Small laboratories and electronics workshops dispense, probe and place parts on benches too small for an industrial machine. They need a compact three-axis positioning gantry, delivered as a bare mechanism to which they add their own motors, switches and control. It is bolted to a flat table indoors, in dry air with light dust, and runs up to eight hours a day.

Buyers use one size 23 stepper per axis: 8 mm shaft, up to 1 kg, about 0.8 N m up to 500 rev/min. Its bracket takes four M4 screws on a 28 mm square round the shaft. The vertical motor has its own brake. Home switches must fix anywhere along each travel. The upright axis comes off for transport and must go back square without gauges. Control faults happen, so an axis may run into its end at full speed.

The maker is a small machine shop working in batches. It can spend about €10,000 on tooling for the whole product, and one fitter builds each unit with hand tools and a small press.

| Target | Value |
|---|---|
| Yearly volume | 200 |
| Tool travel, width x depth x height | at least 190 x 135 x 60 mm |
| Payload | 2 kg, centred up to 50 mm ahead of its mounting face |
| Speed | 0.5 m/s level, 0.3 m/s vertical |
| Acceleration | 3 m/s² |
| Room taken in any position, without motors and tool | at most 490 wide, 440 deep, 490 mm high |
| Clear height for the work, over a width of 160 mm | at least 120 mm |
| Mass without motors | at most 10 kg |
| Upright axis after refitting | within 0.1° |
| Run-in at full speed | no damage |
| Works cost, without motors | aim €1,200 |

The designer's answer:

**What a 0.8 N m stepper has to move**

I estimate 0.4 kg for the tool carriage, 1.7 kg for the rest of the upright axis with its mounting, and 3.4 kg for the bridge. With payload and two riding motors, the front-to-rear axis moves 9.5 kg and the cross axis 5.1 kg. At 3 m/s² that is 29 N and 15 N. The vertical axis lifts 2.4 kg: 2.4 x (9.8 + 3) = 31 N. These forces are modest. The awkward load is the overhang of the tool ahead of the bridge.

**A bridge on two rails, with a fixed column**

A single base rail with a cantilevered arm saves a whole axis. To give 190 mm of travel, however, the arm carries 50 N about 240 mm out, or 12 N m. Every 0.01 mm of give across guides 33 mm apart becomes 0.07 mm at the tool. I use two base rails, 275 mm apart, with a beam across them.

On the column, either the rail or the carriage can move. A moving rail would lift itself, its motor and the payload, about 4.1 kg. That takes 53 N, or 0.63 N m at the pulley chosen below, and leaves too little of 0.8 N m for friction. I fix the rail and move only the carriage.

Each rail is its travel plus a 102 mm carriage and two 7 mm bumpers. Lengths of 268, 328 and 184 mm give 152, 212 and 68 mm of travel. The ends add 55 mm each, which keeps every axis inside its room.

**Belts, because the motors turn slowly**

A screw of 10 mm lead needs 3,000 rev/min for 0.5 m/s, six times what these motors offer. A 25-tooth pulley of 3 mm pitch moves 75 mm a turn, so 400 rev/min is enough without a reducer. Its pitch radius is 11.9 mm. Lifting takes 31 N x 11.9 mm = 0.37 N m, and the bridge takes 0.34 N m. The 15 mm belt is good for about 135 N in steady work, or 1.6 N m, so the motor's 0.8 N m does not overload it. The bought disc couplings are rated at 4 N m.

One motor must drive both base belts, so a 12 mm cross shaft joins the rear pulleys. Half the drive torque twists its 181 mm by 0.0002 rad, or 0.002 mm at the belt.

**One extrusion as beam, guide and belt duct**

Bought profiled guides are stiffer, but each rail would need a milled seat as well as the guide. The cost aim decides against them. One 45 x 45 mm section in 6063 serves all four rails, about 210 m a year, from one die. Two hardened 6 mm rods are crimped into its upper edges. The belt runs in the top channel and returns through the hollow. Slots underneath take mounting nuts, and side slots take M3 square nuts for switches at any point.

Four grooved rollers grip the rods. While the tool lifts, column, payload and motor twist the beam's carriage with about 4.9 N m. Over 33 mm between rods and two rollers a side, that is about 75 N a roller. A base carriage is worse off: the bridge's overhang and its acceleration tip it with about 12 N m over 54 mm, so with the weight I allow 150 N a roller. Preload comes on top, and whether rollers and rods last at eight hours a day must be calculated from their ratings before release. Two rollers sit on eccentric studs that adjust 0.45 mm each way, because an extrusion is not accurate enough for fixed rollers.

**Tensioning inside the carriage**

Sliding pulleys would lengthen the ends and make them differ. I put the take-up in the carriage. Each belt end lies on a seven-tooth tray, held in mesh by a clamp from above. Screws draw each tray in by up to 2 mm, so the two cover more than one 3 mm pitch. A cover strip lies 0.2 mm under the tool face, so bolted plates bear on the carriage alone.

**One housing, eight times**

The same housing serves drive and idler ends. A die-casting tool with slides would use up the tooling money, so 1,600 a year are milled from 6061 bar. Both cap seats are bored in one pass for alignment. They are 28 mm across, and the pulley flanges 27 mm, so a finished spindle with its bearings passes through the side. If both belt strands pull 135 N, each 6801 bearing carries 135 N, against ratings of about 0.9 kN static and 1.7 kN dynamic: (1.7/0.135)³ is 2,000 million turns, or 83,000 hours at 400 rev/min.

Tapped holes on the 28 mm square take the motor bracket. The free coupling hub has the 8 mm bore.

**Risers, and a column that goes back square**

The beam lies on its side against two uprights, its centre 115 mm above the riser plates. Beam carriage and column then clear the table by 144 mm. A gusset behind each upright takes the fore-and-aft load. Pockets in the hidden faces of the plates save mass.

The column locates on two dowels 50 mm apart with 0.02 mm of play. Its adapter locates in the beam carriage by two rings 54.9 mm apart with 0.03 mm. Together, 0.02/50 + 0.03/54.9 is 0.054°.

**Where tooling money goes**

The extrusion die, a crimping die and a small bumper mould are the only special tools of any size. Carriages, plates and covers are milled. Shafts, studs and caps are turned, and pulleys are hobbed. Bearings, rollers, belts, couplings and screws are bought.

**Building and servicing**

The fitter crimps the rods, slides in the slot nuts and, on the column, the two square nuts of its stop, runs on a carriage and sets its rollers. Housings follow, then spindles and caps, then the belt. The belt is clamped through the hatch under the cover strip and tensioned before the end covers go on. The base axes are joined by the cross shaft, then risers, beam and column, with its stop, are added. A spindle comes out after any coupling on it, the end cover and one cap are removed and one belt end is unclamped. To reach the belt clamp, whatever is bolted to the carriage comes off first, then the cover strip. The unit carries no cables. The buyer routes the leads of the two riding motors.

**Check against the brief**

- Volume and tooling: not shown. Still needed are shop and fitter hours for 200 a year, the crimping force for a small press, and quotes for the three tools against €10,000.
- Travel: met, 212 x 152 x 68 mm against 190 x 135 x 60.
- Payload, speed and acceleration: torque (0.37 of 0.8 N m, before friction) and motor speed (400 of 500 rev/min) suffice on paper; to be tested with motors.
- Room: met, 438 wide, 390 deep and 438 mm high against 490, 440 and 490. At the front of its travel the tool face stands 12 mm ahead of the base covers.
- Clear height: met, 144 mm against 120, over the 185 mm between the base carriages, which themselves pass 39 mm above the table. The couplings of the cross shaft stand 54 mm high at the rear, behind the tool's reach.
- Mass: estimated at 7.5 to 8.5 kg, under 10; to be weighed.
- Refitting: 0.054° from play; machining error comes on top, so to be measured.
- Motors and switches: hole square, 8 mm bore and full-length switch slots are there. Only its screws centre the bracket, though, and a single disc takes hardly any offset: a pilot or another coupling is needed before release. The bracket on the base axis may be only 52 mm high for its first 24 mm, because a riser plate passes over it; the buyer must be asked whether theirs fits.
- Run-in: missed on paper at full speed and load, and the weakest point; a test must show how much damage is done. The bridge brings ½ x 9.5 x 0.5² = 1.2 J to four bumpers. If they give 2 mm, the force peaks near 1.2 kN, or 125 m/s². Up to 6.5 kg then acts on one riser: 0.8 kN about 0.2 m up, 160 N m. Whether plates, screws and slot nuts of the risers take that still needs a sum. Over 54 mm, with two rollers at each end, it puts about 1.5 kN plus the weight on each roller of that base carriage, which is likely to dent rollers or rods. Limit switches should act first. A control fault can pass them, so before release the base and beam rails need longer, softer bumpers that have stood a run-in at full speed and load without damage. Up to 8 mm more at each end leaves 136 and 196 mm of travel; beyond that the rails must grow. The column brings only ½ x 2.4 x 0.3² = 0.11 J to two bumpers; its roller load there is yet to be worked out.
- Cost: not costed; to be priced against the €1,200 before release. One rail section, one housing, one carriage and direct drive serve it.

Three more points need attention. The rods are bare to dust: wipers, or a cleaning interval that the buyer agrees to, must be settled. The tool sinks onto its lower bumpers when no braked motor is fitted. With a payload on it that can catch a hand, so the column has a stop that holds the carriage whenever the motor or its coupling is off. It is a 24 x 16 mm plate, clamped by two M3 screws to square nuts in one side slot; the other slot stays free for switches. Parked, it points away from the carriage and clears it by 1 mm. To hold the carriage, the buyer runs it to within 2 mm of its top and, while the brake still holds, takes out its two screws, turns the plate end for end and puts it back, so that it stands under the carriage. The freed nuts slide down the slot, so each is caught there by its screw through the plate, and the plate is pushed up to the carriage before the screws are tightened. Carriage and payload load it with 2.4 x 9.8 = 24 N. At about 0.5 kN a screw and a friction of 0.15 it holds 150 N. The unit is packed with the carriage held in this way, and the stop is parked only once a braked motor is coupled. The buyer has yet to agree to this routine. With the bridge forward, the weight comes close to the front edge of the feet, and even a normal stop there can lift the rear ones, so the unit must be bolted down before it runs. Sixteen M4x16 screws for the feet belong in the box, but aren't in the model yet. The foot is 3.7 mm thick under their heads, so they reach 12 mm into a tapped table top; for any other top the buyer picks the length. The largest change is still open: the length and softness of the base and beam bumpers have to be worked out and proved by the run-in test, and the model still has the 7 mm ones there.

design.py (build123d, millimetres) builds the pieces and their assembly, and ends with product, the parts list, where each made piece names the folder of its shop programs. Part 1 of 2:

FILE: design.py
"""Three-axis belt gantry of four 45-series roller-guide modules, sold without motors."""

import math
from collections import defaultdict

from build123d import *


# Pieces of a module lie in its frame: x along the rail, y across it, z up from the rail's underside.

# ---- Layout
SPAN = 275  # between the base rails
BASE_L, BEAM_L, COLUMN_L = 268, 328, 184  # rails
X_AT, Y_AT, Z_AT = -6, 4, 34  # carriages, from the middle of their rails toward the drive end
BEAM_UP = 115  # beam centre above the riser plates
COLUMN_UP = 102  # column centre above the beam centre
EDGE, LEAD = 0.5, 0.3  # edge breaks and lead-ins, large and small

# ---- Screws: set screws, studs, and the screws of belt clamps and tensioners go in with medium thread locker
PITCH = {2: 0.4, 2.5: 0.45, 3: 0.5, 4: 0.7, 5: 0.8}  # ISO 261 coarse
CLEAR = {2: 2.2, 2.5: 2.9, 3: 3.4, 4: 4.5, 5: 5.5}  # ISO 273 medium, M2 fine
HEAD = {2: 3.8, 2.5: 4.5, 3: 5.5, 4: 7, 5: 8.5}  # ISO 4762
KEY = {2: 1.5, 2.5: 2, 3: 2.5, 4: 3, 5: 4}
COUNTERBORE = {2.5: 5, 4: 8, 5: 9.5}
SINK_D, SINK_RELIEF = 6.72, 0.2  # head of ISO 10642 M3; the housing's half is sunk wider, so that the head bears on the cap
SEAT, DEEP_SEAT = 4.3, 5  # counterbore depths for M4: under a face that shows, and over a slot nut
DRILL_POINT = 118
RELIEF_R, RELIEF_FLOOR = 5.5, 3  # lightening pockets in hidden faces

# ---- Rail
RAIL_W, RAIL_H, RAIL_WALL = 45, 45, 1.8
FLUTE_LOW, FLUTE_HIGH, FLUTE_DEEP = 8, 23, 1.3  # hollow band along each side
SENSOR_Z, SENSOR_GAP, SENSOR_LIP, SENSOR_ROOM = 26.5, 3.2, 1.3, (2.5, 5.8)  # side slots for M3 square nuts, DIN 562; the carriage passes 4.5 above their middle
SHELF_Z, SHELF_T = 32, 3.5
KEEL_W, KEEL_T = 8, 3.6  # a rib on the floor, for the dowels
SLOT_Y, SLOT_GAP, SLOT_W, SLOT_DEEP = 15.5, 5.2, 9, 6.3  # series 5 T-slots in the underside
CHANNEL_W, CHANNEL_Z = 23, 35.5
ROD_D, ROD_Y, ROD_Z, ROD_LIP = 6, 16.5, 39.5, 1.2  # the lips reach ROD_LIP past the rod's centre
ROD_MOUTH, LIP_SPREAD, ROD_GRIP = 6.3, 0.5, 0.03  # the lips are extruded open, and crimped tight round the rod
ROD_OUT, ROD_PLAY, ROD_END_PLAY = 3, 0.4, 0.2  # the rods' ends pilot the housings, with play for the extrusion's scatter
PORTS = [(side * y, z) for y, z in ((8.5, 10), (10.5, 30.5)) for side in (-1, 1)]  # screw ports
PORT_BOSS, PORT_GAP, PORT_THREAD = 7, 1.8, 12

# ---- Belt and pulley: HTD 3M, 15 wide
BELT_PITCH, BELT_W, BELT_BACK, BELT_LAND = 3, 15, 0.8, 0.38  # back and land from the pitch line
BELT_TOOTH = [(1.1, 0), (0.88, 0.55), (0.65, 0.94), (0.35, 1.15)]  # half a tooth: along the belt, below the land
TEETH = 25
PITCH_R = TEETH * BELT_PITCH / math.tau
TIP_R = PITCH_R - BELT_LAND
GROOVE_DEEP, GROOVE_W, GROOVE_R, TOOTH_R = 1.28, 2, 0.88, 0.3  # HTD 3M groove: depth, mouth, and radii of bottom and tips
AXLE_X, AXLE_Z = 25, 29  # pulley axis, from the rail's end and underside
FACE_W, PULLEY_L, PULLEY_BORE = 16.5, 31, 12.02
FLANGE_D, FLANGE_T, FLANGE_SEAT, FLANGE_FLARE, FLANGE_PLAY = 27, 1.2, 20, 0.4, 0.04
LIP_H, BEAD_D, BEAD_H = 0.75, 21, 0.3  # the lip that holds a flange, as turned and as staked
HUB_D, HUB_END, STEP_END, COLLAR_D, SET_Z = 19, 14.6, 11, 14.5, 12  # the collars are the shoulders of the inner rings
SET_WAYS = [(1, 0), (0, 1)]  # two set screws, each on a flat

# ---- Shafts and bearings
SHAFT_D, SHAFT_OUT, FLAT_DEEP, FLAT_L = 12, 44, 0.5, 6
BEARING_D, BEARING_W, BEARING_RING, BEARING_Y = 21, 5, 14.9, PULLEY_L / 2  # 6801
BEARING_BORE = SHAFT_D - 0.004  # the middle of its tolerance, 0 to -0.008: a press of 0.009 on the journal
JOURNAL_D, STUB_D = SHAFT_D + 0.005, SHAFT_D - 0.015  # k5 under the inner rings; g6 outside them, where bearing and coupling slide on
BEARING_SEAT, END_FLOAT = BEARING_D + 0.02, 0.15  # G7: the outer rings slide in the caps, and stand clear of their shoulders
SHAFT_IN = BEARING_Y + BEARING_W
CAP_D, CAP_RIM, CAP_EYE, CAP_BEVEL = 34, 2.5, 17.5, 1
CAP_SPIGOT, CAP_L, CAP_PLAY, CAP_RIM_PLAY = 28, 7.5, 0.03, 0.1
CAP_SCREW_ANGLES = (90, 200, 340)
CAP_SCREWS = [(CAP_D / 2 * math.cos(math.radians(a)), CAP_D / 2 * math.sin(math.radians(a))) for a in CAP_SCREW_ANGLES]

# ---- Housing, cover and bumper
HOUSING_L, HOUSING_H, HOUSING_FLOOR, HOUSING_EDGE = 48, 53, 6, 1
CAVITY_W, CAVITY_H, CAVITY_R = 30, 45, 6.5
WINDOW_W, WINDOW_H = 18, 6  # belt ways
WINDOW_Z = [AXLE_Z - PITCH_R, AXLE_Z + PITCH_R]
RIBS, RIB_PITCH, RIB_GAP, RIB_H, RIB_START, RIB_CORNER = 7, 3.6, 1.5, 1.5, 12, 2
RIB_W = RIBS * RIB_PITCH - RIB_GAP
RIB_GAPS = [(k - (RIBS - 2) / 2) * RIB_PITCH for k in range(RIBS - 1)]
BRACKET_SQUARE = 28  # M4 holes for a motor bracket. On x it is 52 high at most for its first 24, where the riser plate runs over it
BRACKET_HOLES = [(AXLE_X + a * BRACKET_SQUARE / 2, AXLE_Z + b * BRACKET_SQUARE / 2) for a in (-1, 1) for b in (-1, 1)]
NOTCH_L, NOTCH_H, NOTCH_DEEP = 5.5, 5.8, 3.8  # lets nuts into the side slots
SCALLOP_ANGLE = 30  # runs the rail's hollow band out
COVER_HOLES = [(y, z) for y in (-17, 17) for z in (6, 47)]
COVER_THREAD = 7.2
COVER_EDGE, COVER_CROWN, COVER_SEAT, COVER_SEAT_R, COVER_CORNER = 2.5, 6.5, 2, 4.5, 2
COVER_RIB_X, COVER_RIB_END, COVER_RIB_BEVEL = 7, 20, 5.5
BADGE_L, BADGE_H, BADGE_Z, BADGE_FLOOR = 25, 7, 27.5, 6.2
SPIGOT_H, SPIGOT_WALL, SPIGOT_PLAY, COVER_HOLLOW = 4, 2.5, 0.1, 2
BUMPER_D, BUMPER_L, BUMPER_NOSE, BUMPER_Y, BUMPER_Z = 7.5, 7, 3, 17, 48.5
STEM_D, STEM_L, STEM_PRESS, BARB_D, BARB_AT, BUMPER_DRAFT = 4, 6, 0.4, 4.8, 3, 0.1
STEM_HOLE_DEEP = 8.5  # the squeezed stem grows longer, and shuts air in ahead of it

# ---- Carriage
CAR_L, CAR_W, CAR_LOW, CAR_TOP, CAR_R = 102, 90, 31, 56, 5
CAR_ROOF, TUNNEL_W, SKIRT_GAP, SKIRT_Z = 45.5, 41, 46, 33.5
POCKET_L, POCKET_W, POCKET_R = 78, 83, 12  # roller pocket
HATCH_L, HATCH_W, HATCH_R, LEDGE_Z = 56, 32, 3, 47.5  # under the strip; the belt clamps slide on its two ledges
TOOL_Y, TOOL_END_X, TOOL_MID_X, TOOL_THREAD = 35.5, 42.5, 11.5, 9  # M4 holes of the tool face
TOOL_CORNERS = [(a * TOOL_END_X, b * TOOL_Y) for a in (-1, 1) for b in (-1, 1)]
TOOL_MIDDLES = [(a * TOOL_MID_X, b * TOOL_Y) for a in (-1, 1) for b in (-1, 1)]
STRIP_W, STRIP_PLAY, STRIP_SEAT, STRIP_SLOT = 39, 0.1, 2.9, 2
STRIP_T, STRIP_RECESS = 3.8, 4  # the strip stays under the tool face, so that a plate bears on the carriage alone
STRIP_Z = CAR_TOP - STRIP_RECESS
STRIP_HOLES = [(a * 42.5, b * 13) for a in (-1, 1) for b in (-1, 1)]
STRIP_LINES, LINE_DEEP, BADGE_DEEP = [side * y for side in (-1, 1) for y in (10.5, 13, 15.5)], 0.3, 0.5
LOW_HEAD, LOW_KEY = 2.8, 2.5  # DIN 7984 M4
ROLLER_X, ROLLER_Y = 27, 29.5
ROLLER_BORE, ROLLER_D, ROLLER_W, ROLLER_RING = 6, 22, 10, 9.5  # SG66 track roller
BOSS_D, BOSS_Z = 9, ROD_Z + ROLLER_W / 2
STUD_HEAD_D, STUD_HEAD_H, STUD_JOURNAL_D, STUD_JOURNAL_L, STUD_L = 9.5, 3, 5.98, 9.6, 21
STUD_THREAD, STUD_NECK_D, STUD_NECK_L, STUD_KEY, STUD_SOCKET = 5, 4, 1.5, 3, 2.5
THROW, STUD_HOLE, ECCENTRIC_SHANK = 0.45, 5.02, 3.5
NUT_SEAT_D, NUT_SEAT_Z, NUT_AF, NUT_H = 13, 50, 8, 4.7  # the seats are bored H7, for the centring rings
PLAIN_STUDS = [(a * ROLLER_X, ROLLER_Y) for a in (-1, 1)]
ECCENTRIC_STUDS = [(a * (ROLLER_X + THROW), -ROLLER_Y) for a in (-1, 1)]

# ---- Belt ends
BELT_Z = AXLE_Z + PITCH_R
WING_W, WING_X, BLOCK_W, BLOCK_X = 31, 47.5, 19.6, 43.5  # tensioner: its face plate and the block behind it
TAKE_UP, TENSIONER_PLAY, END_POCKET_R = 2, 0.2, 1.6  # the corners of tensioner and pocket are rounded alike, so that they nest at full take-up
GRIP_W, GRIP_LOW, GRIP_TOP = 22, 36.5, CAR_ROOF - 0.1  # the tensioner's tray runs in the rail's channel, and slides under the carriage's roof
GRIP_FROM, GRIP_TO, GRIP_WAY_W, WAY_R = 3, 24, 15.4, 1.6  # its toothed floor, under the hatch
ARCH_X, ARCH_Z = 28.5, 42.2  # outside the hatch it arches over the belt
NOSE_STEPS, NOSE_BEVEL, NOSE_SEAM, WING_Z = [(52.5, 44.5), (54, 43.3)], 0.5, 1, 45.7  # end and top of each step; the wings pass over the rail's lips
NOSE_X = NOSE_STEPS[-1][0]
GRIP_GROOVE_W, GRIP_GROOVE_DEEP, GRIP_GROOVE_R = 2, 0.8, 0.8  # the tips of the HTD 3M teeth stand on the floor
GRIP_Z = BELT_Z - BELT_LAND - BELT_TOOTH[-1][1] + GRIP_GROOVE_DEEP  # the crests of the floor
GRIP_TEETH = [GRIP_FROM + (k + 0.5) * BELT_PITCH for k in range((GRIP_TO - GRIP_FROM) // BELT_PITCH)]
GRIP_SCREWS = [(x, side * (GRIP_W + GRIP_WAY_W) / 4) for x in (7.5, 19.5) for side in (-1, 1)]  # from above, into the tray's walls
GRIP_GAP = 1.25  # over the crests the clamp squeezes the belt by 12%
TONGUE_W, NECK_W, EAR_W, EAR_T = 15.2, 23.4, 30, 2  # belt clamp: on the belt, between the ledges, and on them
PULL_Y, PULL_Z, PULL_THREAD, JACK_Z, JACK_NOTCH_W, END_SEAT = 7, 47.5, 8, 49, 6.2, 2.5

# ---- Coupling: a bought single-disc unit, 34 x 31, whose maker aligns its hubs
COUPLING_D, COUPLING_HUB_L, COUPLING_AT = 34, 14, 45.5  # its disc lies COUPLING_AT from the belt's middle
HUB_BORE, MOTOR_BORE = 12.01, 8.01  # H7, for the 12 mm shafts and the 8 mm shaft of a NEMA 23 motor
SLIT_W, SLIT_Z, CROSS_SLIT_W, CROSS_SLIT_X = 0.8, 4.4, 0.6, 3
CLAMP_X, CLAMP_Z, CLAMP_SEAT, CLAMP_SEAT_D = 10.5, 9.5, 4.5, 7.5
DISC_D, DISC_EYE, DISC_T, DISC_R, DISC_GAP = 33, 14, 1, 11.5, 3
SPACER_D, HEAD_ROOM_D, HEAD_ROOM_DEEP, KEY_HOLE = 7, 5.5, 3, 3.4
CROSS_L = SPAN - 2 * (COUPLING_AT + DISC_GAP / 2)

# ---- Feet, risers and adapter
FOOT_L, FOOT_W, FOOT_T, FOOT_R, FOOT_AT = 60, 70, 8, 5, 99
FOOT_HOLES = [(a * 24, b * 28) for a in (-1, 1) for b in (-1, 1)]
FOOT_SCREWS = [(0, side * SLOT_Y) for side in (-1, 1)]
FOOT_RELIEFS = [(s * 16.5, 0, 19, 40) for s in (-1, 1)]  # x, y, length, width
PLATE_T, PLATE_REAR, PLATE_SHIFT = 10, 92, 74
PLATE_SCREWS = [(x, b * TOOL_Y) for x in (-TOOL_END_X, TOOL_MID_X) for b in (-1, 1)]
PLATE_SPARES = [(x + PLATE_SHIFT, y) for x, y in PLATE_SCREWS]
PLATE_RELIEFS = [(-26, 5, 42, 46), (62.5, -18, 49, 20), (49, 18, 76, 20), (-15.5, 35, 38, 12), (-7, -35, 22, 12), (58.5, -35, 38, 12), (58.5, 35, 38, 12)]
RING_D, RING_BORE, RING_L, RING_WEB = NUT_SEAT_D - 0.03, 10, 6, 1  # two centring rings in a carriage's nut seats square the plate that lies on it
RING_SEAT, RING_PRESS, RING_DEEP = 8, 0.03, RING_L / 2  # each is pressed into the plate by a spigot, clear of the riser plate's spare holes
UPRIGHT_X, UPRIGHT_T, UPRIGHT_W, UPRIGHT_H, UPRIGHT_R = -3, 12, 45, 138, 4
UPRIGHT_MID = UPRIGHT_X + UPRIGHT_T / 2
GUSSET_X, GUSSET_T, GUSSET_L, GUSSET_TOP, GUSSET_HEEL = UPRIGHT_X + UPRIGHT_T, 10, 82, 8, 8
GUSSET_BAR, GUSSET_SILL, GUSSET_STRUT, GUSSET_R, HEEL_R = 15, 17, 17.5, 5.5, 20
GUSSET_SCREW_Z, GUSSET_THREAD = [20 + 34 * k for k in range(4)], 10
GUSSET_FOOT_X = (30, 62)
UPRIGHT_SCREW_Y, DOWEL_Y, DOWEL_D, DOWEL_L, DOWEL_DEEP, DOWEL_FIT = 15, 6, 4, 12, 7, 0.02
DOWEL_SOCKETS = [(-DOWEL_Y, DOWEL_D + DOWEL_FIT), (DOWEL_Y, 4.1)]  # y and diameter in the upright: one locates, the other clocks
RISER_SCREWS = [(UPRIGHT_MID, side * UPRIGHT_SCREW_Y) for side in (-1, 1)] + [(GUSSET_X + x, 0) for x in GUSSET_FOOT_X]
RISER_SEAT, RISER_THREAD = 5.5, 9
DOWELS = [(UPRIGHT_MID, side * DOWEL_Y) for side in (-1, 1)]
BEAM_SPARES = [(side * SLOT_Y, 68) for side in (-1, 1)]
BEAM_SCREWS = [(a * SLOT_Y, BEAM_UP + b * SLOT_Y) for a in (-1, 1) for b in (-1, 1)]
TAB_TOP, TAB_ROOT_R = 77, 3.5
COLUMN_SCREWS = [(a * SLOT_Y, y) for a in (-1, 1) for y in (24, 66)]
DOWEL_IN, DOWEL_SLOT = 8, 5  # beam and column each sit on two pressed dowels, one in a hole and one in a slot
BEAM_DOWEL_Y, COLUMN_DOWEL_Y = 8, (21, 71)  # on an upright, and on the adapter
BEAM_DOWELS, COLUMN_DOWELS = [s * SPAN / 2 - BEAM_DOWEL_Y for s in (-1, 1)], [COLUMN_UP - y for y in COLUMN_DOWEL_Y]  # along the rails
ADAPTER_RELIEFS = [(0, -20, 36, 42), (0, -9, 68, 20), (0, 9.5, 94, 13), (0, 46, 15, 40), (-42, -13, 12, 28), (42, -13, 12, 28)]
NUT_L, NUT_W, NUT_B, NUT_SIDE, NUT_NECK, NUT_RIB, NUT_END, NUT_BALL = 11.5, 8, 3.7, 2.4, 4.8, 0.8, 4, 2  # series 5 slot nut

# ---- Column stop: parked beside the rail, under the carriage's skirt; taken off and put back end for end, it holds the carriage at its top
STOP_L, STOP_W, STOP_T, STOP_EDGE, STOP_GAP = 24, 16, 4.5, 3.5, 2  # STOP_EDGE from the screws to the near edge
STOP_X = CAR_L + BUMPER_L - COLUMN_L / 2 + STOP_GAP + STOP_L / 2  # from the middle of the column's rail
STOP_SCREWS = (-7, 7)
SQUARE_AF, SQUARE_H = 5.5, 1.8  # DIN 562 M3

UP, DOWN = (Align.CENTER, Align.CENTER, Align.MIN), (Align.CENTER, Align.CENTER, Align.MAX)
CUT = Mode.SUBTRACT


def facing(point, normal, x_dir=None):
    """A place on a face, with its z pointing out of the metal."""
    return Plane(point, x_dir=x_dir, z_dir=normal).location


def point_length(d):
    return d / 2 / math.tan(math.radians(DRILL_POINT / 2))


def core_depth(d, thread):
    """The tap drill goes two pitches further than the thread."""
    return thread + 2 * PITCH[d]


def drilled(d, depth):
    """Blind holes at the current locations, with the drill's point."""
    Cylinder(d / 2, depth, align=DOWN, mode=CUT)
    with Locations((0, 0, -depth)):
        Cone(0, d / 2, point_length(d), align=DOWN, mode=CUT)


def tapped(d, thread):
    drilled(d - PITCH[d], core_depth(d, thread))
    Cylinder(d / 2, thread, align=DOWN, mode=CUT)


def bored(d, depth):
    Cylinder(d / 2, depth, align=DOWN, mode=CUT)


def counterbored(d, seat, through):
    bored(CLEAR[d], through)
    bored(COUNTERBORE[d], seat)


def sunk(d, small):
    """A 90 degree cone from d at the face down to small."""
    Cone(small / 2, d / 2, (d - small) / 2, align=DOWN, mode=CUT)


def turned(outline):
    """The half section (radius, z) of a round piece."""
    with BuildSketch(Plane.XZ) as section:
        Polygon(*outline, align=None)
    return section.sketch


def mirrored(half):
    """A whole outline from its half at y >= 0."""
    return half + [(-y, z) for y, z in half[::-1]]


# ---------------------------------------------------------------- Rail

FLUTE_R = ((FLUTE_HIGH - FLUTE_LOW) ** 2 / 4 + FLUTE_DEEP**2) / (2 * FLUTE_DEEP)
FLUTE_Y, FLUTE_Z = RAIL_W / 2 - FLUTE_DEEP + FLUTE_R, (FLUTE_LOW + FLUTE_HIGH) / 2


def rail_section(crimped):
    """As extruded, the lips stand open and take the rods from the sides."""
    side, lip, channel, jaw = RAIL_W / 2, ROD_Y + ROD_LIP, CHANNEL_W / 2, 3.8 + (0 if crimped else LIP_SPREAD)
    outside = [(side - EDGE, 0), (side, EDGE), (side, SHELF_Z - 1), (side - 1, SHELF_Z), (ROD_Y + 2, SHELF_Z), (ROD_Y, SHELF_Z + 2), (ROD_Y, ROD_Z - 4.5), (lip, ROD_Z - jaw),
               (lip, ROD_Z + jaw), (ROD_Y - ROD_LIP, RAIL_H), (channel + 1, RAIL_H), (channel, RAIL_H - 1.5), (channel, CHANNEL_Z)]
    slot_wall, slot_roof = SLOT_Y - SLOT_W / 2 - RAIL_WALL, SLOT_DEEP + RAIL_WALL
    flute_wall, sensor_wall = side - FLUTE_DEEP - RAIL_WALL, side - SENSOR_LIP - SENSOR_ROOM[0] - RAIL_WALL
    sensor_floor = SENSOR_Z - SENSOR_ROOM[1] / 2 - RAIL_WALL
    hollow = [(KEEL_W / 2, KEEL_T), (KEEL_W / 2, RAIL_WALL), (slot_wall, RAIL_WALL), (slot_wall, slot_roof), (flute_wall, slot_roof), (flute_wall, sensor_floor), (sensor_wall, sensor_floor),
              (sensor_wall, SHELF_Z - SHELF_T), (channel, SHELF_Z - SHELF_T), (channel, CHANNEL_Z - RAIL_WALL)]
    with BuildSketch() as void:
        Polygon(*mirrored(hollow), align=None)
        with Locations(PORTS):
            Circle(PORT_BOSS / 2, mode=CUT)
        for y, z in PORTS:  # each port opens toward the middle
            with Locations(Location((y, z), math.degrees(math.atan2(RAIL_H / 2 - 2 - z, -y)))):
                Circle((4 - PITCH[4]) / 2)
                Rectangle(PORT_BOSS, PORT_GAP, align=(Align.MIN, Align.CENTER))
    with BuildSketch() as section:
        Polygon(*mirrored(outside), align=None)
        add(void.sketch, mode=CUT)
        for s in (-1, 1):
            with Locations((s * FLUTE_Y, FLUTE_Z)):
                Circle(FLUTE_R, mode=CUT)
            if crimped:
                with Locations((s * ROD_Y, ROD_Z)):
                    Circle((ROD_D - ROD_GRIP) / 2, mode=CUT)
            else:
                with Locations((s * (ROD_Y + ROD_D / 2), ROD_Z)):
                    SlotOverall(2 * ROD_D, ROD_MOUTH, mode=CUT)
            with Locations((s * side, SENSOR_Z)):
                Rectangle(4 * SENSOR_LIP, SENSOR_GAP, mode=CUT)
            with Locations((s * (side - SENSOR_LIP - SENSOR_ROOM[0] / 2), SENSOR_Z)):
                RectangleRounded(*SENSOR_ROOM, 0.4, mode=CUT)
            with Locations((s * SLOT_Y, 0)):
                Rectangle(SLOT_GAP, 4 * RAIL_WALL, mode=CUT)
            with Locations((s * SLOT_Y, (RAIL_WALL + SLOT_DEEP) / 2)):
                RectangleRounded(SLOT_W, SLOT_DEEP - RAIL_WALL, 0.4, mode=CUT)
    return section.sketch


def rail(length, dowels=(), crimped=True):
    """dowels: the x of a hole and of a slot in its underside."""
    with BuildPart() as part:
        extrude(Plane.YZ * rail_section(crimped), amount=length / 2, both=True)
        with Locations([facing((end * length / 2, y, z), (end, 0, 0)) for end in (-1, 1) for y, z in PORTS]):
            bored(4, PORT_THREAD)
        if dowels:
            with BuildSketch():
                with Locations((dowels[0], 0)):
                    Circle((DOWEL_D + DOWEL_FIT) / 2)
                with Locations((dowels[1], 0)):
                    SlotOverall(DOWEL_SLOT, DOWEL_D + DOWEL_FIT)
            extrude(amount=KEEL_T, mode=CUT)
            chamfer([edge for wire in part.faces().filter_by(Axis.Z).group_by(Axis.Z)[0].sort_by(SortBy.AREA)[-1].inner_wires() for edge in wire.edges()], LEAD)
    return part.part


def make_base_rail():
    return rail(BASE_L)


def make_beam_rail():
    return rail(BEAM_L, BEAM_DOWELS)


def make_column_rail():
    return rail(COLUMN_L, COLUMN_DOWELS)


def round_bar(d, start, end):
    with BuildPart() as part:
        with Locations((0, 0, start)):
            Cylinder(d / 2, end - start, align=UP)
        chamfer(part.edges().filter_by(GeomType.CIRCLE), EDGE)
    return part.part


def rod(rail_length):
    return round_bar(ROD_D, -rail_length / 2 - ROD_OUT, rail_length / 2 + ROD_OUT)


def make_base_rod():
    return rod(BASE_L)


def make_beam_rod():
    return rod(BEAM_L)


def make_column_rod():
    return rod(COLUMN_L)


# ---------------------------------------------------------------- Rail ends


def make_housing():
    """From the rail's end at x = 0 outward; drive and idler ends are alike."""
    side, wall = RAIL_W / 2, (RAIL_W - CAVITY_W) / 2
    with BuildPart() as part:
        Box(HOUSING_L, RAIL_W, HOUSING_H, align=(Align.MIN, Align.CENTER, Align.MIN))
        chamfer(part.edges().filter_by(Axis.X), HOUSING_EDGE)
        with BuildSketch(Plane.XY.offset(HOUSING_H)) as ribs:
            with Locations((RIB_START, 0)):
                Rectangle(HOUSING_L - RIB_START, RIB_W, align=(Align.MIN, Align.CENTER))
            fillet(ribs.vertices().group_by(Axis.X)[0], RIB_CORNER)
            with Locations([(0, y) for y in RIB_GAPS]):
                Rectangle(2 * HOUSING_L, RIB_GAP, mode=CUT)
        extrude(amount=RIB_H)
        with BuildSketch(Plane.XZ):  # the ribs rise from the top face
            Polygon((RIB_START, HOUSING_H + EDGE), (RIB_START + RIB_H - EDGE, HOUSING_H + RIB_H), (RIB_START, HOUSING_H + RIB_H), align=None)
        extrude(amount=side, both=True, mode=CUT)
        with BuildSketch(Plane.YZ.offset(HOUSING_FLOOR)):  # pulley room
            with Locations((0, HOUSING_H / 2)):
                RectangleRounded(CAVITY_W, CAVITY_H, CAVITY_R)
        extrude(amount=HOUSING_L, mode=CUT)
        with BuildSketch(Plane.YZ):  # belt ways
            with Locations([(0, z) for z in WINDOW_Z]):
                RectangleRounded(WINDOW_W, WINDOW_H, END_POCKET_R)
        extrude(amount=HOUSING_FLOOR, mode=CUT)
        with Locations([facing((0, y, z), (-1, 0, 0)) for y, z in PORTS]):
            bored(CLEAR[4], HOUSING_FLOOR)
        with Locations([facing((HOUSING_L, y, z), (1, 0, 0)) for y, z in COVER_HOLES]):
            tapped(4, COVER_THREAD)
        for s in (-1, 1):
            with Locations(facing((0, s * ROD_Y, ROD_Z), (-1, 0, 0))):
                bored(ROD_D + ROD_PLAY, ROD_OUT + ROD_END_PLAY)
            with Locations(facing((0, s * BUMPER_Y, BUMPER_Z), (-1, 0, 0))):
                drilled(STEM_D, STEM_HOLE_DEEP)
            with Locations(facing((0, s * FLUTE_Y, FLUTE_Z), (-1, 0, 0))):
                Cone(FLUTE_R - 2 * FLUTE_DEEP, FLUTE_R, 2 * FLUTE_DEEP / math.tan(math.radians(SCALLOP_ANGLE)), align=DOWN, mode=CUT)
            with BuildSketch(Plane.XZ.offset(-s * side)):
                with Locations((0, SENSOR_Z)):
                    RectangleRounded(2 * NOTCH_L, NOTCH_H, END_POCKET_R)
            extrude(amount=s * NOTCH_DEEP, mode=CUT)
            with Locations(facing((AXLE_X, s * side, AXLE_Z), (0, s, 0))):
                bored(CAP_SPIGOT, wall + 1)
                bored(CAP_D + CAP_RIM_PLAY, CAP_RIM)
                with Locations((0, 0, -CAP_RIM)):
                    sunk(CAP_SPIGOT + 2 * LEAD, CAP_SPIGOT)
            with Locations([facing((AXLE_X + x, s * side, AXLE_Z + z), (0, s, 0)) for x, z in CAP_SCREWS]):
                bored(3, side)
                sunk(SINK_D + SINK_RELIEF, 3)
            with Locations([facing((x, s * side, z), (0, s, 0)) for x, z in BRACKET_HOLES]):
                bored(4, side)
                sunk(4 + 2 * EDGE, 4)
    return part.part


CROWN_R = (HOUSING_H**2 / 4 + (COVER_CROWN - COVER_EDGE) ** 2) / (2 * (COVER_CROWN - COVER_EDGE))


def cover_seats():
    """The corner recesses for the screw heads, across the cover."""
    with BuildSketch() as seats:
        for y, z in COVER_HOLES:
            with Locations((y + math.copysign(COVER_SEAT_R, y), z + math.copysign(COVER_SEAT_R, z - HOUSING_H / 2))):
                RectangleRounded(4 * COVER_SEAT_R, 4 * COVER_SEAT_R, COVER_SEAT_R)
    return seats.sketch


def make_end_cover():
    """Its back lies on the housing at x = 0."""
    top = HOUSING_H + RIB_H
    with BuildPart() as ribs:
        with BuildSketch(Plane.XZ):
            Polygon((0, COVER_RIB_END), (COVER_RIB_X, COVER_RIB_END), (COVER_RIB_X, top - COVER_RIB_BEVEL), (COVER_RIB_X - COVER_RIB_BEVEL, top), (0, top), align=None)
        extrude(amount=RIB_W / 2, both=True)
        with Locations([(0, y, 0) for y in RIB_GAPS]):
            Box(4 * COVER_RIB_X, RIB_GAP, 4 * top, mode=CUT)
    with BuildPart() as part:
        with BuildSketch(Plane.XZ):  # crowned plate
            with BuildLine():
                Polyline((COVER_EDGE, 0), (0, 0), (0, HOUSING_H), (COVER_EDGE, HOUSING_H))
                ThreePointArc((COVER_EDGE, HOUSING_H), (COVER_CROWN, HOUSING_H / 2), (COVER_EDGE, 0))
            make_face()
        extrude(amount=RAIL_W / 2, both=True)
        fillet(part.edges().filter_by(Axis.X), COVER_CORNER)
        add(ribs.part)
        extrude(Plane.YZ.offset(COVER_SEAT) * cover_seats(), amount=COVER_CROWN, mode=CUT)
        with BuildSketch(Plane.YZ.offset(BADGE_FLOOR)):
            with Locations((0, BADGE_Z)):
                SlotOverall(BADGE_L, BADGE_H)
        extrude(amount=COVER_CROWN, mode=CUT)
        with BuildSketch(Plane.YZ):  # spigot
            with Locations((0, HOUSING_H / 2)):
                RectangleRounded(CAVITY_W - 2 * SPIGOT_PLAY, CAVITY_H - 2 * SPIGOT_PLAY, CAVITY_R)
        extrude(amount=-SPIGOT_H)
        chamfer(part.edges().group_by(Axis.X)[0], EDGE)
        with BuildSketch(Plane.YZ.offset(-SPIGOT_H)):
            with Locations((0, HOUSING_H / 2)):
                RectangleRounded(CAVITY_W - 2 * SPIGOT_WALL, CAVITY_H - 2 * SPIGOT_WALL, CAVITY_R - 1)
        extrude(amount=SPIGOT_H + COVER_HOLLOW, mode=CUT)
        with Locations([facing((COVER_SEAT, y, z), (1, 0, 0)) for y, z in COVER_HOLES]):
            bored(CLEAR[4], COVER_SEAT)
    return part.part


def cap_outlines():
    """Outside and inside, each from the spigot's end to the outer face."""
    eye, rim, spigot, seat, shoulder = CAP_EYE / 2, CAP_D / 2, (CAP_SPIGOT - CAP_PLAY) / 2, BEARING_SEAT / 2, SHAFT_IN + END_FLOAT - RAIL_W / 2
    return ([(spigot - EDGE, -CAP_L), (spigot, EDGE - CAP_L), (spigot, -CAP_RIM), (rim, -CAP_RIM), (rim, -LEAD), (rim - LEAD, 0)],
            [(seat + LEAD, -CAP_L), (seat, LEAD - CAP_L), (seat, shoulder), (eye, shoulder), (eye, -CAP_BEVEL), (eye + CAP_BEVEL, 0)])


def make_bearing_cap():
    """Its outer face lies at z = 0; the three screws stand on its rim."""
    outside, inside = cap_outlines()
    with BuildPart() as part:
        revolve(turned(outside + inside[::-1]), Axis.Z)
        with Locations(CAP_SCREWS):
            bored(CLEAR[3], CAP_RIM)
            sunk(SINK_D, CLEAR[3])
    return part.part


def make_bumper():
    stem, barb = (STEM_D + STEM_PRESS) / 2, BARB_D / 2
    with BuildPart() as part:
        Cone(BUMPER_D / 2, BUMPER_D / 2 - BUMPER_DRAFT, BUMPER_L, align=UP)
        fillet(part.edges().sort_by(Axis.Z)[-1], BUMPER_NOSE)
        revolve(turned([(0, 0), (stem, 0), (stem, EDGE - BARB_AT), (barb, -BARB_AT), (STEM_D / 2 - LEAD, -STEM_L), (0, -STEM_L)]), Axis.Z)
    return part.part


def pulley_outlines(staked):
    """The hub's side and the other one, each from its end up to the teeth. A lip beyond each flange is staked into a bead."""
    collar, hub, seat, face, end = COLLAR_D / 2, HUB_D / 2, (FLANGE_SEAT - FLANGE_PLAY) / 2, FACE_W / 2, PULLEY_L / 2
    out = face + FLANGE_T
    lip = [(hub, out + BEAD_H), (BEAD_D / 2, out + BEAD_H), (BEAD_D / 2, out), (seat, out)] if staked else [(hub, out + LIP_H), (seat, out + LIP_H - LEAD)]
    return [[(r, side * z) for r, z in [(collar, end), (collar, step), (hub - LEAD, step), (hub, step - LEAD), *lip, (seat, face), (TIP_R, face)]]
            for side, step in ((1, HUB_END), (-1, STEP_END))]


def pulley_teeth():
    root = TIP_R - GROOVE_DEEP
    with BuildSketch() as groove:
        Polygon((root, -GROOVE_R - 0.03), (TIP_R, -GROOVE_W / 2), (TIP_R, GROOVE_W / 2), (root, GROOVE_R + 0.03), align=None)
        fillet(groove.vertices().group_by(Axis.X)[0], GROOVE_R)
    with BuildSketch() as teeth:
        Circle(TIP_R)
        with PolarLocations(0, TEETH):
            add(groove.sketch, mode=CUT)
        fillet([v for v in teeth.vertices() if math.hypot(v.X, v.Y) > TIP_R - 0.01], TOOTH_R)
    return teeth.sketch


def pulley(staked):
    """About z, with the middle of the teeth at z = 0."""
    (hub_side, collar_side), bore, end = pulley_outlines(staked), PULLEY_BORE / 2, PULLEY_L / 2
    with BuildPart() as part:
        revolve(turned([*hub_side, *collar_side[::-1], (bore + LEAD, -end), (bore, LEAD - end), (bore, end - LEAD), (bore + LEAD, end)]), Axis.Z)
        with BuildSketch():
            Circle(PITCH_R)
            add(pulley_teeth(), mode=CUT)
        extrude(amount=FACE_W / 2, both=True, mode=CUT)
        with Locations([facing((0, 0, SET_Z), (-x, -y, 0)) for x, y in SET_WAYS]):
            bored(3, HUB_D)
    return part.part


def make_pulley():
    return pulley(staked=True)


def flange_outline():
    bore, rim = FLANGE_SEAT / 2, FLANGE_D / 2
    return [(bore, 0), (TIP_R + LEAD, 0), (rim, FLANGE_FLARE), (rim, FLANGE_T), (bore, FLANGE_T)]


def make_pulley_flange():
    with BuildPart() as part:
        revolve(turned(flange_outline()), Axis.Z)
    return part.part


def shaft_lands(start, end):
    """(diameter, from, to) of the journal, and of each stub that stands out of a housing."""
    return [land for land in [(STUB_D, start, -SHAFT_IN), (JOURNAL_D, -SHAFT_IN, SHAFT_IN), (STUB_D, SHAFT_IN, end)] if land[1] < land[2]]


def pulley_shaft(start, end):
    with BuildPart() as part:
        revolve(turned([(0, start), *[(d / 2, z) for d, *ends in shaft_lands(start, end) for z in ends], (0, end)]), Axis.Z)
        chamfer([part.edges().sort_by(Axis.Z)[k] for k in (0, -1)], EDGE)
        with Locations([facing((x * SHAFT_D / 2, y * SHAFT_D / 2, SET_Z), (x, y, 0), (0, 0, 1)) for x, y in SET_WAYS]):  # flats
            Box(FLAT_L, SHAFT_D, 2 * FLAT_DEEP, mode=CUT)
    return part.part


def make_idler_shaft():
    return pulley_shaft(-SHAFT_IN, SHAFT_IN)


def make_drive_shaft():
    return pulley_shaft(-SHAFT_IN, SHAFT_OUT)


def make_through_shaft():
    return pulley_shaft(-SHAFT_OUT, SHAFT_OUT)


def make_cross_shaft():
    return round_bar(SHAFT_D, -CROSS_L / 2, CROSS_L / 2)


# ---------------------------------------------------------------- Carriage


def end_pockets():
    """Room for the tensioners in both ends of the carriage's roof."""
    with BuildSketch() as pockets:
        with Locations((-CAR_L / 2, 0), (CAR_L / 2, 0)):
            RectangleRounded(CAR_L - 2 * (WING_X - TAKE_UP), WING_W + 2 * TENSIONER_PLAY, END_POCKET_R)
            RectangleRounded(CAR_L - 2 * (BLOCK_X - TAKE_UP), BLOCK_W + 2 * TENSIONER_PLAY, END_POCKET_R)
        step_x, step_y = WING_X - TAKE_UP, BLOCK_W / 2 + TENSIONER_PLAY
        fillet([v for v in pockets.vertices() if abs(abs(v.X) - step_x) + abs(abs(v.Y) - step_y) < 0.01], END_POCKET_R)
    return pockets.sketch


def make_carriage():
    with BuildPart() as part:
        with BuildSketch(Plane.XY.offset(CAR_LOW)):
            RectangleRounded(CAR_L, CAR_W, CAR_R)
        extrude(amount=CAR_TOP - CAR_LOW)
        chamfer(part.edges().group_by(Axis.Z)[-1] + part.edges().group_by(Axis.Z)[0], EDGE)
        with Locations((0, 0, STRIP_Z)):
            Box(CAR_L, STRIP_W + 2 * STRIP_PLAY, STRIP_RECESS, align=UP, mode=CUT)
        with Locations((0, 0, CAR_LOW)):  # way for the rail
            Box(CAR_L, SKIRT_GAP, SKIRT_Z - CAR_LOW, align=UP, mode=CUT)
            Box(CAR_L, TUNNEL_W, CAR_ROOF - CAR_LOW, align=UP, mode=CUT)
        with BuildSketch(Plane.XY.offset(CAR_LOW)):
            RectangleRounded(POCKET_L, POCKET_W, POCKET_R)
        extrude(amount=CAR_ROOF - CAR_LOW, mode=CUT)
        with Locations([(x, y, BOSS_Z) for x, y in PLAIN_STUDS + ECCENTRIC_STUDS]):  # seats of the rollers' inner rings
            Cylinder(BOSS_D / 2, CAR_ROOF - BOSS_Z, align=UP)
        extrude(end_pockets(), amount=CAR_TOP, mode=CUT)
        for width, floor in ((HATCH_W, LEDGE_Z), (NECK_W + 2 * TENSIONER_PLAY, CAR_ROOF)):
            with BuildSketch(Plane.XY.offset(floor)):
                RectangleRounded(HATCH_L, width, HATCH_R)
            extrude(amount=STRIP_Z - floor, mode=CUT)
        with Locations([(x, y, CAR_TOP) for x, y in PLAIN_STUDS]):
            bored(STUD_THREAD, CAR_TOP - BOSS_Z)
            sunk(STUD_THREAD + 2 * EDGE, STUD_THREAD)
        with Locations([(x, y, CAR_TOP) for x, y in ECCENTRIC_STUDS]):
            bored(STUD_HOLE, CAR_TOP - BOSS_Z)
            bored(NUT_SEAT_D, CAR_TOP - NUT_SEAT_Z)
            sunk(NUT_SEAT_D + 2 * LEAD, NUT_SEAT_D)
        with Locations([(x, y, CAR_TOP) for x, y in TOOL_CORNERS]):
            tapped(4, TOOL_THREAD)
        with Locations([(x, y, CAR_TOP) for x, y in TOOL_MIDDLES]):
            bored(4, CAR_TOP - CAR_ROOF)
        with Locations([(x, y, CAR_TOP) for x, y in TOOL_CORNERS + TOOL_MIDDLES]):
            sunk(4 + 2 * EDGE, 4)
        with Locations([(x, y, STRIP_Z) for x, y in STRIP_HOLES]):
            bored(4, STRIP_Z - CAR_ROOF)
        with Locations([facing((end * (BLOCK_X - TAKE_UP), s * PULL_Y, PULL_Z), (end, 0, 0)) for end in (-1, 1) for s in (-1, 1)]):
            tapped(2.5, PULL_THREAD)
    return part.part


def strip_seats():
    with BuildSketch() as seats:
        with Locations([(x - math.copysign(STRIP_SLOT / 2, x), y) for x, y in STRIP_HOLES]):
            SlotCenterToCenter(STRIP_SLOT, COUNTERBORE[4])
    return seats.sketch


def make_centre_strip():
    with BuildPart() as part:
        Box(CAR_L, STRIP_W, STRIP_T, align=UP)
        chamfer(part.edges().group_by(Axis.Z)[-1], EDGE)
        with Locations([Location((0, y, STRIP_T), (45, 0, 0)) for y in STRIP_LINES]):  # fine vee grooves
            Box(CAR_L, LINE_DEEP * math.sqrt(2), LINE_DEEP * math.sqrt(2), mode=CUT)
        with BuildSketch(Plane.XY.offset(STRIP_T)):
            SlotOverall(BADGE_L, BADGE_H)
        extrude(amount=-BADGE_DEEP, mode=CUT)
        extrude(Plane.XY.offset(STRIP_T) * strip_seats(), amount=-STRIP_SEAT, mode=CUT)
        with Locations([(x, y, STRIP_T) for x, y in STRIP_HOLES]):
            bored(CLEAR[4], STRIP_T)
    return part.part


def belt_way(start, end):
    """Between the tray's walls."""
    with BuildSketch() as room:
        with Locations(((start + end) / 2, 0)):
            RectangleRounded(end - start, GRIP_WAY_W, WAY_R)
    return room.sketch


def grip_grooves():
    with BuildSketch() as grooves:
        with Locations([(x, 0) for x in GRIP_TEETH]):
            RectangleRounded(GRIP_GROOVE_W, GRIP_WAY_W, GRIP_GROOVE_R)
    return grooves.sketch


def tensioner_head():
    """The face plate and the block behind it, from above."""
    with BuildSketch() as head:
        for x, width in ((WING_X, WING_W), (BLOCK_X, BLOCK_W)):
            with Locations((x, 0)):
                Rectangle(CAR_L / 2 - x, width, align=(Align.MIN, Align.CENTER))
            fillet(head.vertices().group_by(Axis.X)[0], END_POCKET_R)
    return head.sketch


def make_tensioner():
    """At the carriage's +x end. The belt comes in under its nose and lies on the toothed floor of its tray; two screws draw it inward, the third locks it."""
    face, crest = CAR_L / 2, STRIP_Z - TENSIONER_PLAY
    (step_x, step_z), (_, nose_z) = NOSE_STEPS
    with BuildPart() as part:
        with BuildSketch(Plane.XZ):
            Polygon((GRIP_FROM, GRIP_LOW), (NOSE_X, GRIP_LOW), (NOSE_X, nose_z - NOSE_BEVEL), (NOSE_X - NOSE_BEVEL, nose_z), (step_x, nose_z), (step_x, step_z - NOSE_BEVEL),
                    (step_x - NOSE_BEVEL, step_z), (face, step_z), (face, GRIP_TOP), (GRIP_FROM, GRIP_TOP), align=None)
        extrude(amount=GRIP_W / 2, both=True)
        extrude(Plane.XY.offset(GRIP_TOP) * tensioner_head(), amount=crest - GRIP_TOP)
        with Locations([(face, s * (GRIP_W + WING_W) / 2, WING_Z) for s in (-1, 1)]):
            Box(CAR_L, WING_W, WING_Z - GRIP_LOW, align=DOWN, mode=CUT)
        extrude(Plane.XY.offset(GRIP_Z) * belt_way(0, ARCH_X), amount=GRIP_TOP - GRIP_Z, mode=CUT)
        extrude(belt_way(GRIP_TO, CAR_L), amount=ARCH_Z, mode=CUT)
        extrude(Plane.XY.offset(GRIP_Z) * grip_grooves(), amount=-GRIP_GROOVE_DEEP, mode=CUT)
        with Locations([(face, s * (GRIP_WAY_W - NOSE_SEAM) / 2, ARCH_Z) for s in (-1, 1)]):  # seams of the nose
            Box(NOSE_X - face, NOSE_SEAM, step_z - ARCH_Z, align=(Align.MIN, Align.CENTER, Align.MIN), mode=CUT)
        with Locations([facing((face, s * PULL_Y, PULL_Z), (1, 0, 0)) for s in (-1, 1)]):
            counterbored(2.5, END_SEAT, face - BLOCK_X)
        with Locations(facing((face, 0, JACK_Z), (1, 0, 0))):
            bored(3, face - BLOCK_X)
        with BuildSketch(Plane.YZ.offset(face)):
            with Locations((0, JACK_Z + JACK_NOTCH_W / 2)):
                SlotCenterToCenter(JACK_NOTCH_W, JACK_NOTCH_W, rotation=90)
        extrude(amount=-END_SEAT, mode=CUT)
        with Locations([(x, y, GRIP_TOP) for x, y in GRIP_SCREWS]):
            bored(2, GRIP_TOP - GRIP_LOW)
    return part.part


def make_belt_clamp():
    """Goes in through the hatch. Its tongue holds the belt in mesh; its ears lie on the carriage's ledges and carry the tensioner's inner end."""
    sole, tongue = GRIP_Z + GRIP_GAP, TONGUE_W / 2
    with BuildPart() as part:
        with BuildSketch(Plane.YZ.offset(GRIP_FROM)):
            Polygon(*mirrored([(tongue, sole), (tongue, GRIP_TOP), (NECK_W / 2, GRIP_TOP), (NECK_W / 2, LEDGE_Z), (EAR_W / 2, LEDGE_Z), (EAR_W / 2, LEDGE_Z + EAR_T)]), align=None)
        extrude(amount=GRIP_TO - GRIP_FROM)
        chamfer(part.edges().group_by(Axis.Z)[0], EDGE)
        with Locations([(x, y, LEDGE_Z + EAR_T) for x, y in GRIP_SCREWS]):
            bored(CLEAR[2], LEDGE_Z + EAR_T - GRIP_TOP)
    return part.part


def stud(throw, shank):
    """The head bears on the roller at z = 0. The threaded end stands off the journal's axis by throw, after a plain shank."""
    neck = STUD_JOURNAL_L + shank
    with BuildPart() as part:
        Cylinder(STUD_HEAD_D / 2, STUD_HEAD_H, align=DOWN)
        chamfer(part.edges().sort_by(Axis.Z)[0], EDGE)
        Cylinder(STUD_JOURNAL_D / 2, STUD_JOURNAL_L, align=UP)
        with Locations((throw, 0, 0)):
            Cylinder(STUD_THREAD / 2, neck, align=UP)
            Cylinder(STUD_NECK_D / 2, STUD_L, align=UP)
            with Locations((0, 0, neck + STUD_NECK_L)):
                Cylinder(STUD_THREAD / 2, STUD_L - neck - STUD_NECK_L, align=UP)
        chamfer(part.edges().sort_by(Axis.Z)[-1], EDGE)
        with Locations(facing((0, 0, -STUD_HEAD_H), (0, 0, -1))):
            drilled(STUD_KEY, STUD_SOCKET + 1)
        with BuildSketch(Plane.XY.offset(-STUD_HEAD_H)):
            RegularPolygon(STUD_KEY / 2, 6, major_radius=False)
        extrude(amount=STUD_SOCKET, mode=CUT)
    return part.part


def make_plain_stud():
    return stud(0, 0)


def make_eccentric_stud():
    return stud(THROW, ECCENTRIC_SHANK)


# ---------------------------------------------------------------- Feet, risers and adapter


def reliefs(pockets):
    with BuildSketch() as sketch:
        for x, y, length, width in pockets:
            with Locations((x, y)):
                RectangleRounded(length, width, RELIEF_R)
    return sketch.sketch


def ring_seats():
    """In the underside of a plate that lies on a carriage."""
    with Locations([facing((x, y, 0), (0, 0, -1)) for x, y in ECCENTRIC_STUDS]):
        bored(RING_SEAT, RING_DEEP + EDGE)
        sunk(RING_SEAT + 2 * LEAD, RING_SEAT)


def ring_outlines():
    """Outside and inside, each from the spigot's end to the mouth that goes over the stud's nut."""
    spigot, rim, eye, room, end = (RING_SEAT + RING_PRESS) / 2, RING_D / 2, CLEAR[STUD_THREAD] / 2, RING_BORE / 2, RING_L - RING_DEEP
    return ([(spigot - LEAD, -RING_DEEP), (spigot, LEAD - RING_DEEP), (spigot, 0), (rim, 0), (rim, end - LEAD), (rim - LEAD, end)],
            [(eye, -RING_DEEP), (eye, RING_WEB), (room, RING_WEB), (room, end)])

def make_centring_ring():
    """Its shoulder lies on the plate at z = 0."""
    outside, inside = ring_outlines()
    with BuildPart() as part:
        revolve(turned(outside + inside[::-1]), Axis.Z)
    return part.part


def foot_outline():
    with BuildSketch() as outline:
        RectangleRounded(FOOT_L, FOOT_W, FOOT_R)
    return outline.sketch


def make_foot():
    with BuildPart() as part:
        extrude(foot_outline(), amount=FOOT_T)
        chamfer(part.edges().group_by(Axis.Z)[-1], EDGE)
        extrude(reliefs(FOOT_RELIEFS), amount=FOOT_T - RELIEF_FLOOR, mode=CUT)
        with Locations([(x, y, FOOT_T) for x, y in FOOT_HOLES]):
            counterbored(4, SEAT, FOOT_T)
        with Locations([facing((x, y, 0), (0, 0, -1)) for x, y in FOOT_SCREWS]):
            counterbored(4, DEEP_SEAT, FOOT_T)
    return part.part


def plate_outline():
    with BuildSketch() as outline:
        with Locations((-CAR_L / 2, 0)):
            RectangleRounded(CAR_L / 2 + PLATE_REAR, CAR_W, CAR_R, align=(Align.MIN, Align.CENTER))
    return outline.sketch


def make_riser_plate():
    """Lies on a base carriage, whose middle is its origin; +x is the rear."""
    with BuildPart() as part:
        extrude(plate_outline(), amount=PLATE_T)
        chamfer(part.edges().group_by(Axis.Z)[-1] + part.edges().group_by(Axis.Z)[0], EDGE)
        extrude(reliefs(PLATE_RELIEFS), amount=PLATE_T - RELIEF_FLOOR, mode=CUT)
        with Locations([(x, y, PLATE_T) for x, y in PLATE_SCREWS + PLATE_SPARES]):
            counterbored(4, SEAT, PLATE_T)
        with Locations([facing((x, y, 0), (0, 0, -1)) for x, y in RISER_SCREWS]):
            counterbored(5, RISER_SEAT, PLATE_T)
        with Locations([(x, y, PLATE_T) for x, y in DOWELS]):
            bored(DOWEL_D - DOWEL_FIT, PLATE_T)
            sunk(DOWEL_D + 2 * LEAD, DOWEL_D - DOWEL_FIT)
        ring_seats()
    return part.part


def make_upright():
    """Its front face lies at x = 0."""
    with BuildPart() as part:
        Box(UPRIGHT_T, UPRIGHT_W, UPRIGHT_H, align=(Align.MIN, Align.CENTER, Align.MIN))
        fillet(part.edges().filter_by(Axis.Z).group_by(Axis.X)[-1], UPRIGHT_R)
        chamfer(part.edges().filter_by(Axis.Z).group_by(Axis.X)[0], EDGE)
        with Locations(facing((0, BEAM_DOWEL_Y, BEAM_UP), (-1, 0, 0))):
            drilled(DOWEL_D - DOWEL_FIT, DOWEL_IN + 1)
            sunk(DOWEL_D + 2 * LEAD, DOWEL_D - DOWEL_FIT)
        with Locations([facing((0, 0, z), (-1, 0, 0)) for z in GUSSET_SCREW_Z]):
            counterbored(4, SEAT, UPRIGHT_T)
        with Locations([facing((UPRIGHT_T, y, z), (1, 0, 0)) for y, z in BEAM_SCREWS + BEAM_SPARES]):
            counterbored(4, DEEP_SEAT, UPRIGHT_T)
        with Locations([facing((UPRIGHT_T / 2, s * UPRIGHT_SCREW_Y, 0), (0, 0, -1)) for s in (-1, 1)]):
            tapped(5, RISER_THREAD)
        for y, d in DOWEL_SOCKETS:
            with Locations(facing((UPRIGHT_T / 2, y, 0), (0, 0, -1))):
                drilled(d, DOWEL_DEEP)
                sunk(d + 2 * LEAD, d)
    return part.part


def gusset_outline():
    slope = math.atan2(UPRIGHT_H - GUSSET_HEEL, GUSSET_L - GUSSET_TOP)
    toe = GUSSET_L - (GUSSET_SILL - GUSSET_HEEL) / math.tan(slope) - GUSSET_STRUT / math.sin(slope)
    with BuildSketch() as window:
        Polygon((GUSSET_BAR, GUSSET_SILL), (toe, GUSSET_SILL), (GUSSET_BAR, GUSSET_SILL + (toe - GUSSET_BAR) * math.tan(slope)), align=None)
        fillet(window.vertices(), GUSSET_R)
    with BuildSketch() as outline:
        Polygon((0, 0), (GUSSET_L, 0), (GUSSET_L, GUSSET_HEEL), (GUSSET_TOP, UPRIGHT_H), (0, UPRIGHT_H), align=None)
        fillet(outline.vertices().group_by(Axis.Y)[1], HEEL_R)
        fillet(outline.vertices().group_by(Axis.Y)[-1].sort_by(Axis.X)[-1], GUSSET_R)
        add(window.sketch, mode=CUT)
    return outline.sketch


def make_gusset():
    """Lies flat: x toward the rear, y up."""
    with BuildPart() as part:
        extrude(gusset_outline(), amount=GUSSET_T / 2, both=True)
        chamfer([edge for face in part.faces().filter_by(Axis.Z) for edge in face.inner_wires()[0].edges()], EDGE)
        with Locations([facing((0, y, 0), (-1, 0, 0)) for y in GUSSET_SCREW_Z]):
            tapped(4, GUSSET_THREAD)
        with Locations([facing((x, 0, 0), (0, -1, 0)) for x in GUSSET_FOOT_X]):
            tapped(5, RISER_THREAD)
    return part.part


def make_column_stop():
    """Its back lies on the rail's side at z = 0, with its screws on y = 0; parked, +y is the carriage's side."""
    with BuildPart() as part:
        with Locations((0, STOP_EDGE, 0)):
            Box(STOP_L, STOP_W, STOP_T, align=(Align.CENTER, Align.MAX, Align.MIN))
        chamfer(part.edges().group_by(Axis.Z)[-1], EDGE)
        with Locations([(x, 0, STOP_T) for x in STOP_SCREWS]):
            bored(CLEAR[3], STOP_T)
    return part.part


def adapter_outline():
    with BuildSketch() as outline:
        RectangleRounded(CAR_L, CAR_W, CAR_R)
        RectangleRounded(RAIL_W, TAB_TOP, CAR_R, align=(Align.CENTER, Align.MIN))
        fillet([v for v in outline.vertices() if abs(abs(v.X) - RAIL_W / 2) + abs(v.Y - CAR_W / 2) < 0.01], TAB_ROOT_R)
    return outline.sketch


def make_adapter():
    """Lies on the beam's carriage; its tab rises behind the column."""
    with BuildPart() as part:
        extrude(adapter_outline(), amount=PLATE_T)
        chamfer(part.edges().group_by(Axis.Z)[-1] + part.edges().group_by(Axis.Z)[0], EDGE)
        extrude(reliefs(ADAPTER_RELIEFS), amount=PLATE_T - RELIEF_FLOOR, mode=CUT)
        with Locations([(x, y, PLATE_T) for x, y in TOOL_CORNERS]):
            counterbored(4, SEAT, PLATE_T)
        with Locations([facing((x, y, 0), (0, 0, -1)) for x, y in COLUMN_SCREWS]):
            counterbored(4, DEEP_SEAT, PLATE_T)
        with Locations([(0, y, PLATE_T) for y in COLUMN_DOWEL_Y]):
            bored(DOWEL_D - DOWEL_FIT, PLATE_T)
            sunk(DOWEL_D + 2 * LEAD, DOWEL_D - DOWEL_FIT)
        ring_seats()
    return part.part


# ---------------------------------------------------------------- Bought parts


def socket_screw(d, length, head_h=None, key=None):
    head_h, key = head_h or d, key or KEY[d]
    with BuildPart() as part:
        Cylinder(HEAD[d] / 2, head_h, align=UP)
        Cylinder(d / 2, length, align=DOWN)
        chamfer([part.edges().sort_by(Axis.Z)[k] for k in (0, -1)], d / 10)
        with BuildSketch(Plane.XY.offset(head_h)):
            RegularPolygon(key / 2, 6, major_radius=False)
        extrude(amount=-0.55 * d, mode=CUT)
    return part.part


def make_sunk_screw():
    """ISO 10642 M3x8."""
    with BuildPart() as part:
        Cone(1.5, SINK_D / 2, SINK_D / 2 - 1.5, align=DOWN)
        Cylinder(1.5, 8, align=DOWN)
        with BuildSketch():
            RegularPolygon(1, 6, major_radius=False)
        extrude(amount=-1.3, mode=CUT)
    return part.part


def make_set_screw():
    """ISO 4026 M3x4."""
    with BuildPart() as part:
        Cylinder(1.5, 4, align=DOWN)
        chamfer(part.edges().sort_by(Axis.Z)[0], 0.35)
        with BuildSketch():
            RegularPolygon(0.75, 6, major_radius=False)
        extrude(amount=-1.5, mode=CUT)
    return part.part


def make_stud_nut():
    with BuildPart() as part:
        with BuildSketch():
            RegularPolygon(NUT_AF / 2, 6, major_radius=False)
            Circle(STUD_THREAD / 2, mode=CUT)
        extrude(amount=NUT_H)
    return part.part


def make_slot_nut():
    """Its shoulders lie at z = 0, the rib stands in the slot's mouth."""
    low = NUT_W / 2 - (NUT_B - NUT_SIDE)
    with BuildPart() as part:
        with BuildSketch(Plane.YZ.offset(-NUT_END)):
            Polygon(*mirrored([(low, -NUT_B), (NUT_W / 2, -NUT_SIDE), (NUT_W / 2, 0), (NUT_NECK / 2, 0), (NUT_NECK / 2, NUT_RIB)]), align=None)
        extrude(amount=NUT_L)
        with Locations((NUT_L - NUT_END - NUT_BALL, 0, RAIL_WALL - SLOT_DEEP + NUT_BALL / 2)):
            Sphere(NUT_BALL / 2)
        Hole(2)
    return part.part


def make_square_nut():
    """Its upper face, at z = 0, bears on the lips of a side slot."""
    with BuildPart() as part:
        Box(SQUARE_AF, SQUARE_AF, SQUARE_H, align=DOWN)
        chamfer(part.edges().group_by(Axis.Z)[-1], LEAD)
        Hole(1.5)
    return part.part


def ring(bore, outside, width):
    with BuildPart() as part:
        Cylinder(outside / 2, width, align=UP)
        Hole(bore / 2)
    return part.part


def make_bearing_outer():
    with BuildPart() as part:
        add(ring(BEARING_RING + 0.2, BEARING_D, BEARING_W))
        chamfer(part.edges().filter_by(GeomType.CIRCLE).group_by(SortBy.RADIUS)[-1], LEAD)
    return part.part


def make_roller_outer():
    """The grooved outer ring with its seals."""
    with BuildPart() as part:
        add(ring(ROLLER_RING + 0.2, ROLLER_D, ROLLER_W))
        with Locations((0, 0, ROLLER_W / 2)):
            Torus(ROLLER_Y - ROD_Y + 0.05, ROD_D / 2 + 0.05, mode=CUT)
        with Locations(facing((0, 0, 0), (0, 0, -1)), Pos(0, 0, ROLLER_W)):
            bored(ROLLER_D - 4, 0.3)
    return part.part


def coupling_hub(bore):
    """The disc's side lies at z = 0; the clamp screw crosses the slit on the +x side."""
    with BuildPart() as part:
        add(round_bar(COUPLING_D, 0, COUPLING_HUB_L))
        with Locations((0, 0, COUPLING_HUB_L)):
            bored(bore, COUPLING_HUB_L)
            sunk(bore + 2 * EDGE, bore)
            Box(COUPLING_D, SLIT_W, COUPLING_HUB_L - SLIT_Z, align=DOWN, mode=CUT)
        with Locations((CROSS_SLIT_X, 0, SLIT_Z)):
            Box(COUPLING_D, COUPLING_D, CROSS_SLIT_W, align=(Align.MIN, Align.CENTER, Align.MIN), mode=CUT)
        with Locations(facing((CLAMP_X, COUPLING_D / 2, CLAMP_Z), (0, 1, 0))):
            bored(CLAMP_SEAT_D, COUPLING_D / 2 - CLAMP_SEAT)
            bored(CLEAR[4], COUPLING_D / 2)
            bored(4, COUPLING_D)
        with Locations([facing((0, s * DISC_R, 0), (0, 0, -1)) for s in (-1, 1)]):  # room and key way for the other hub's screws
            bored(HEAD_ROOM_D, HEAD_ROOM_DEEP)
            bored(KEY_HOLE, COUPLING_HUB_L)
    return part.part


def make_coupling_disc():
    """The pack of discs with its four fitted bushes and their screws, two to each hub."""
    with BuildPart() as part:
        Cylinder(DISC_D / 2, DISC_T)
        Hole(DISC_EYE / 2)
        for side in (Location(), Rot(180, 0, 90)):
            with Locations([side * Pos(0, s * DISC_R, -DISC_GAP / 2) for s in (-1, 1)]):
                Cylinder(SPACER_D / 2, DISC_GAP - LEAD, align=UP)
                Cylinder(HEAD[2.5] / 2, DISC_GAP + 2.5, align=UP)
    return part.part
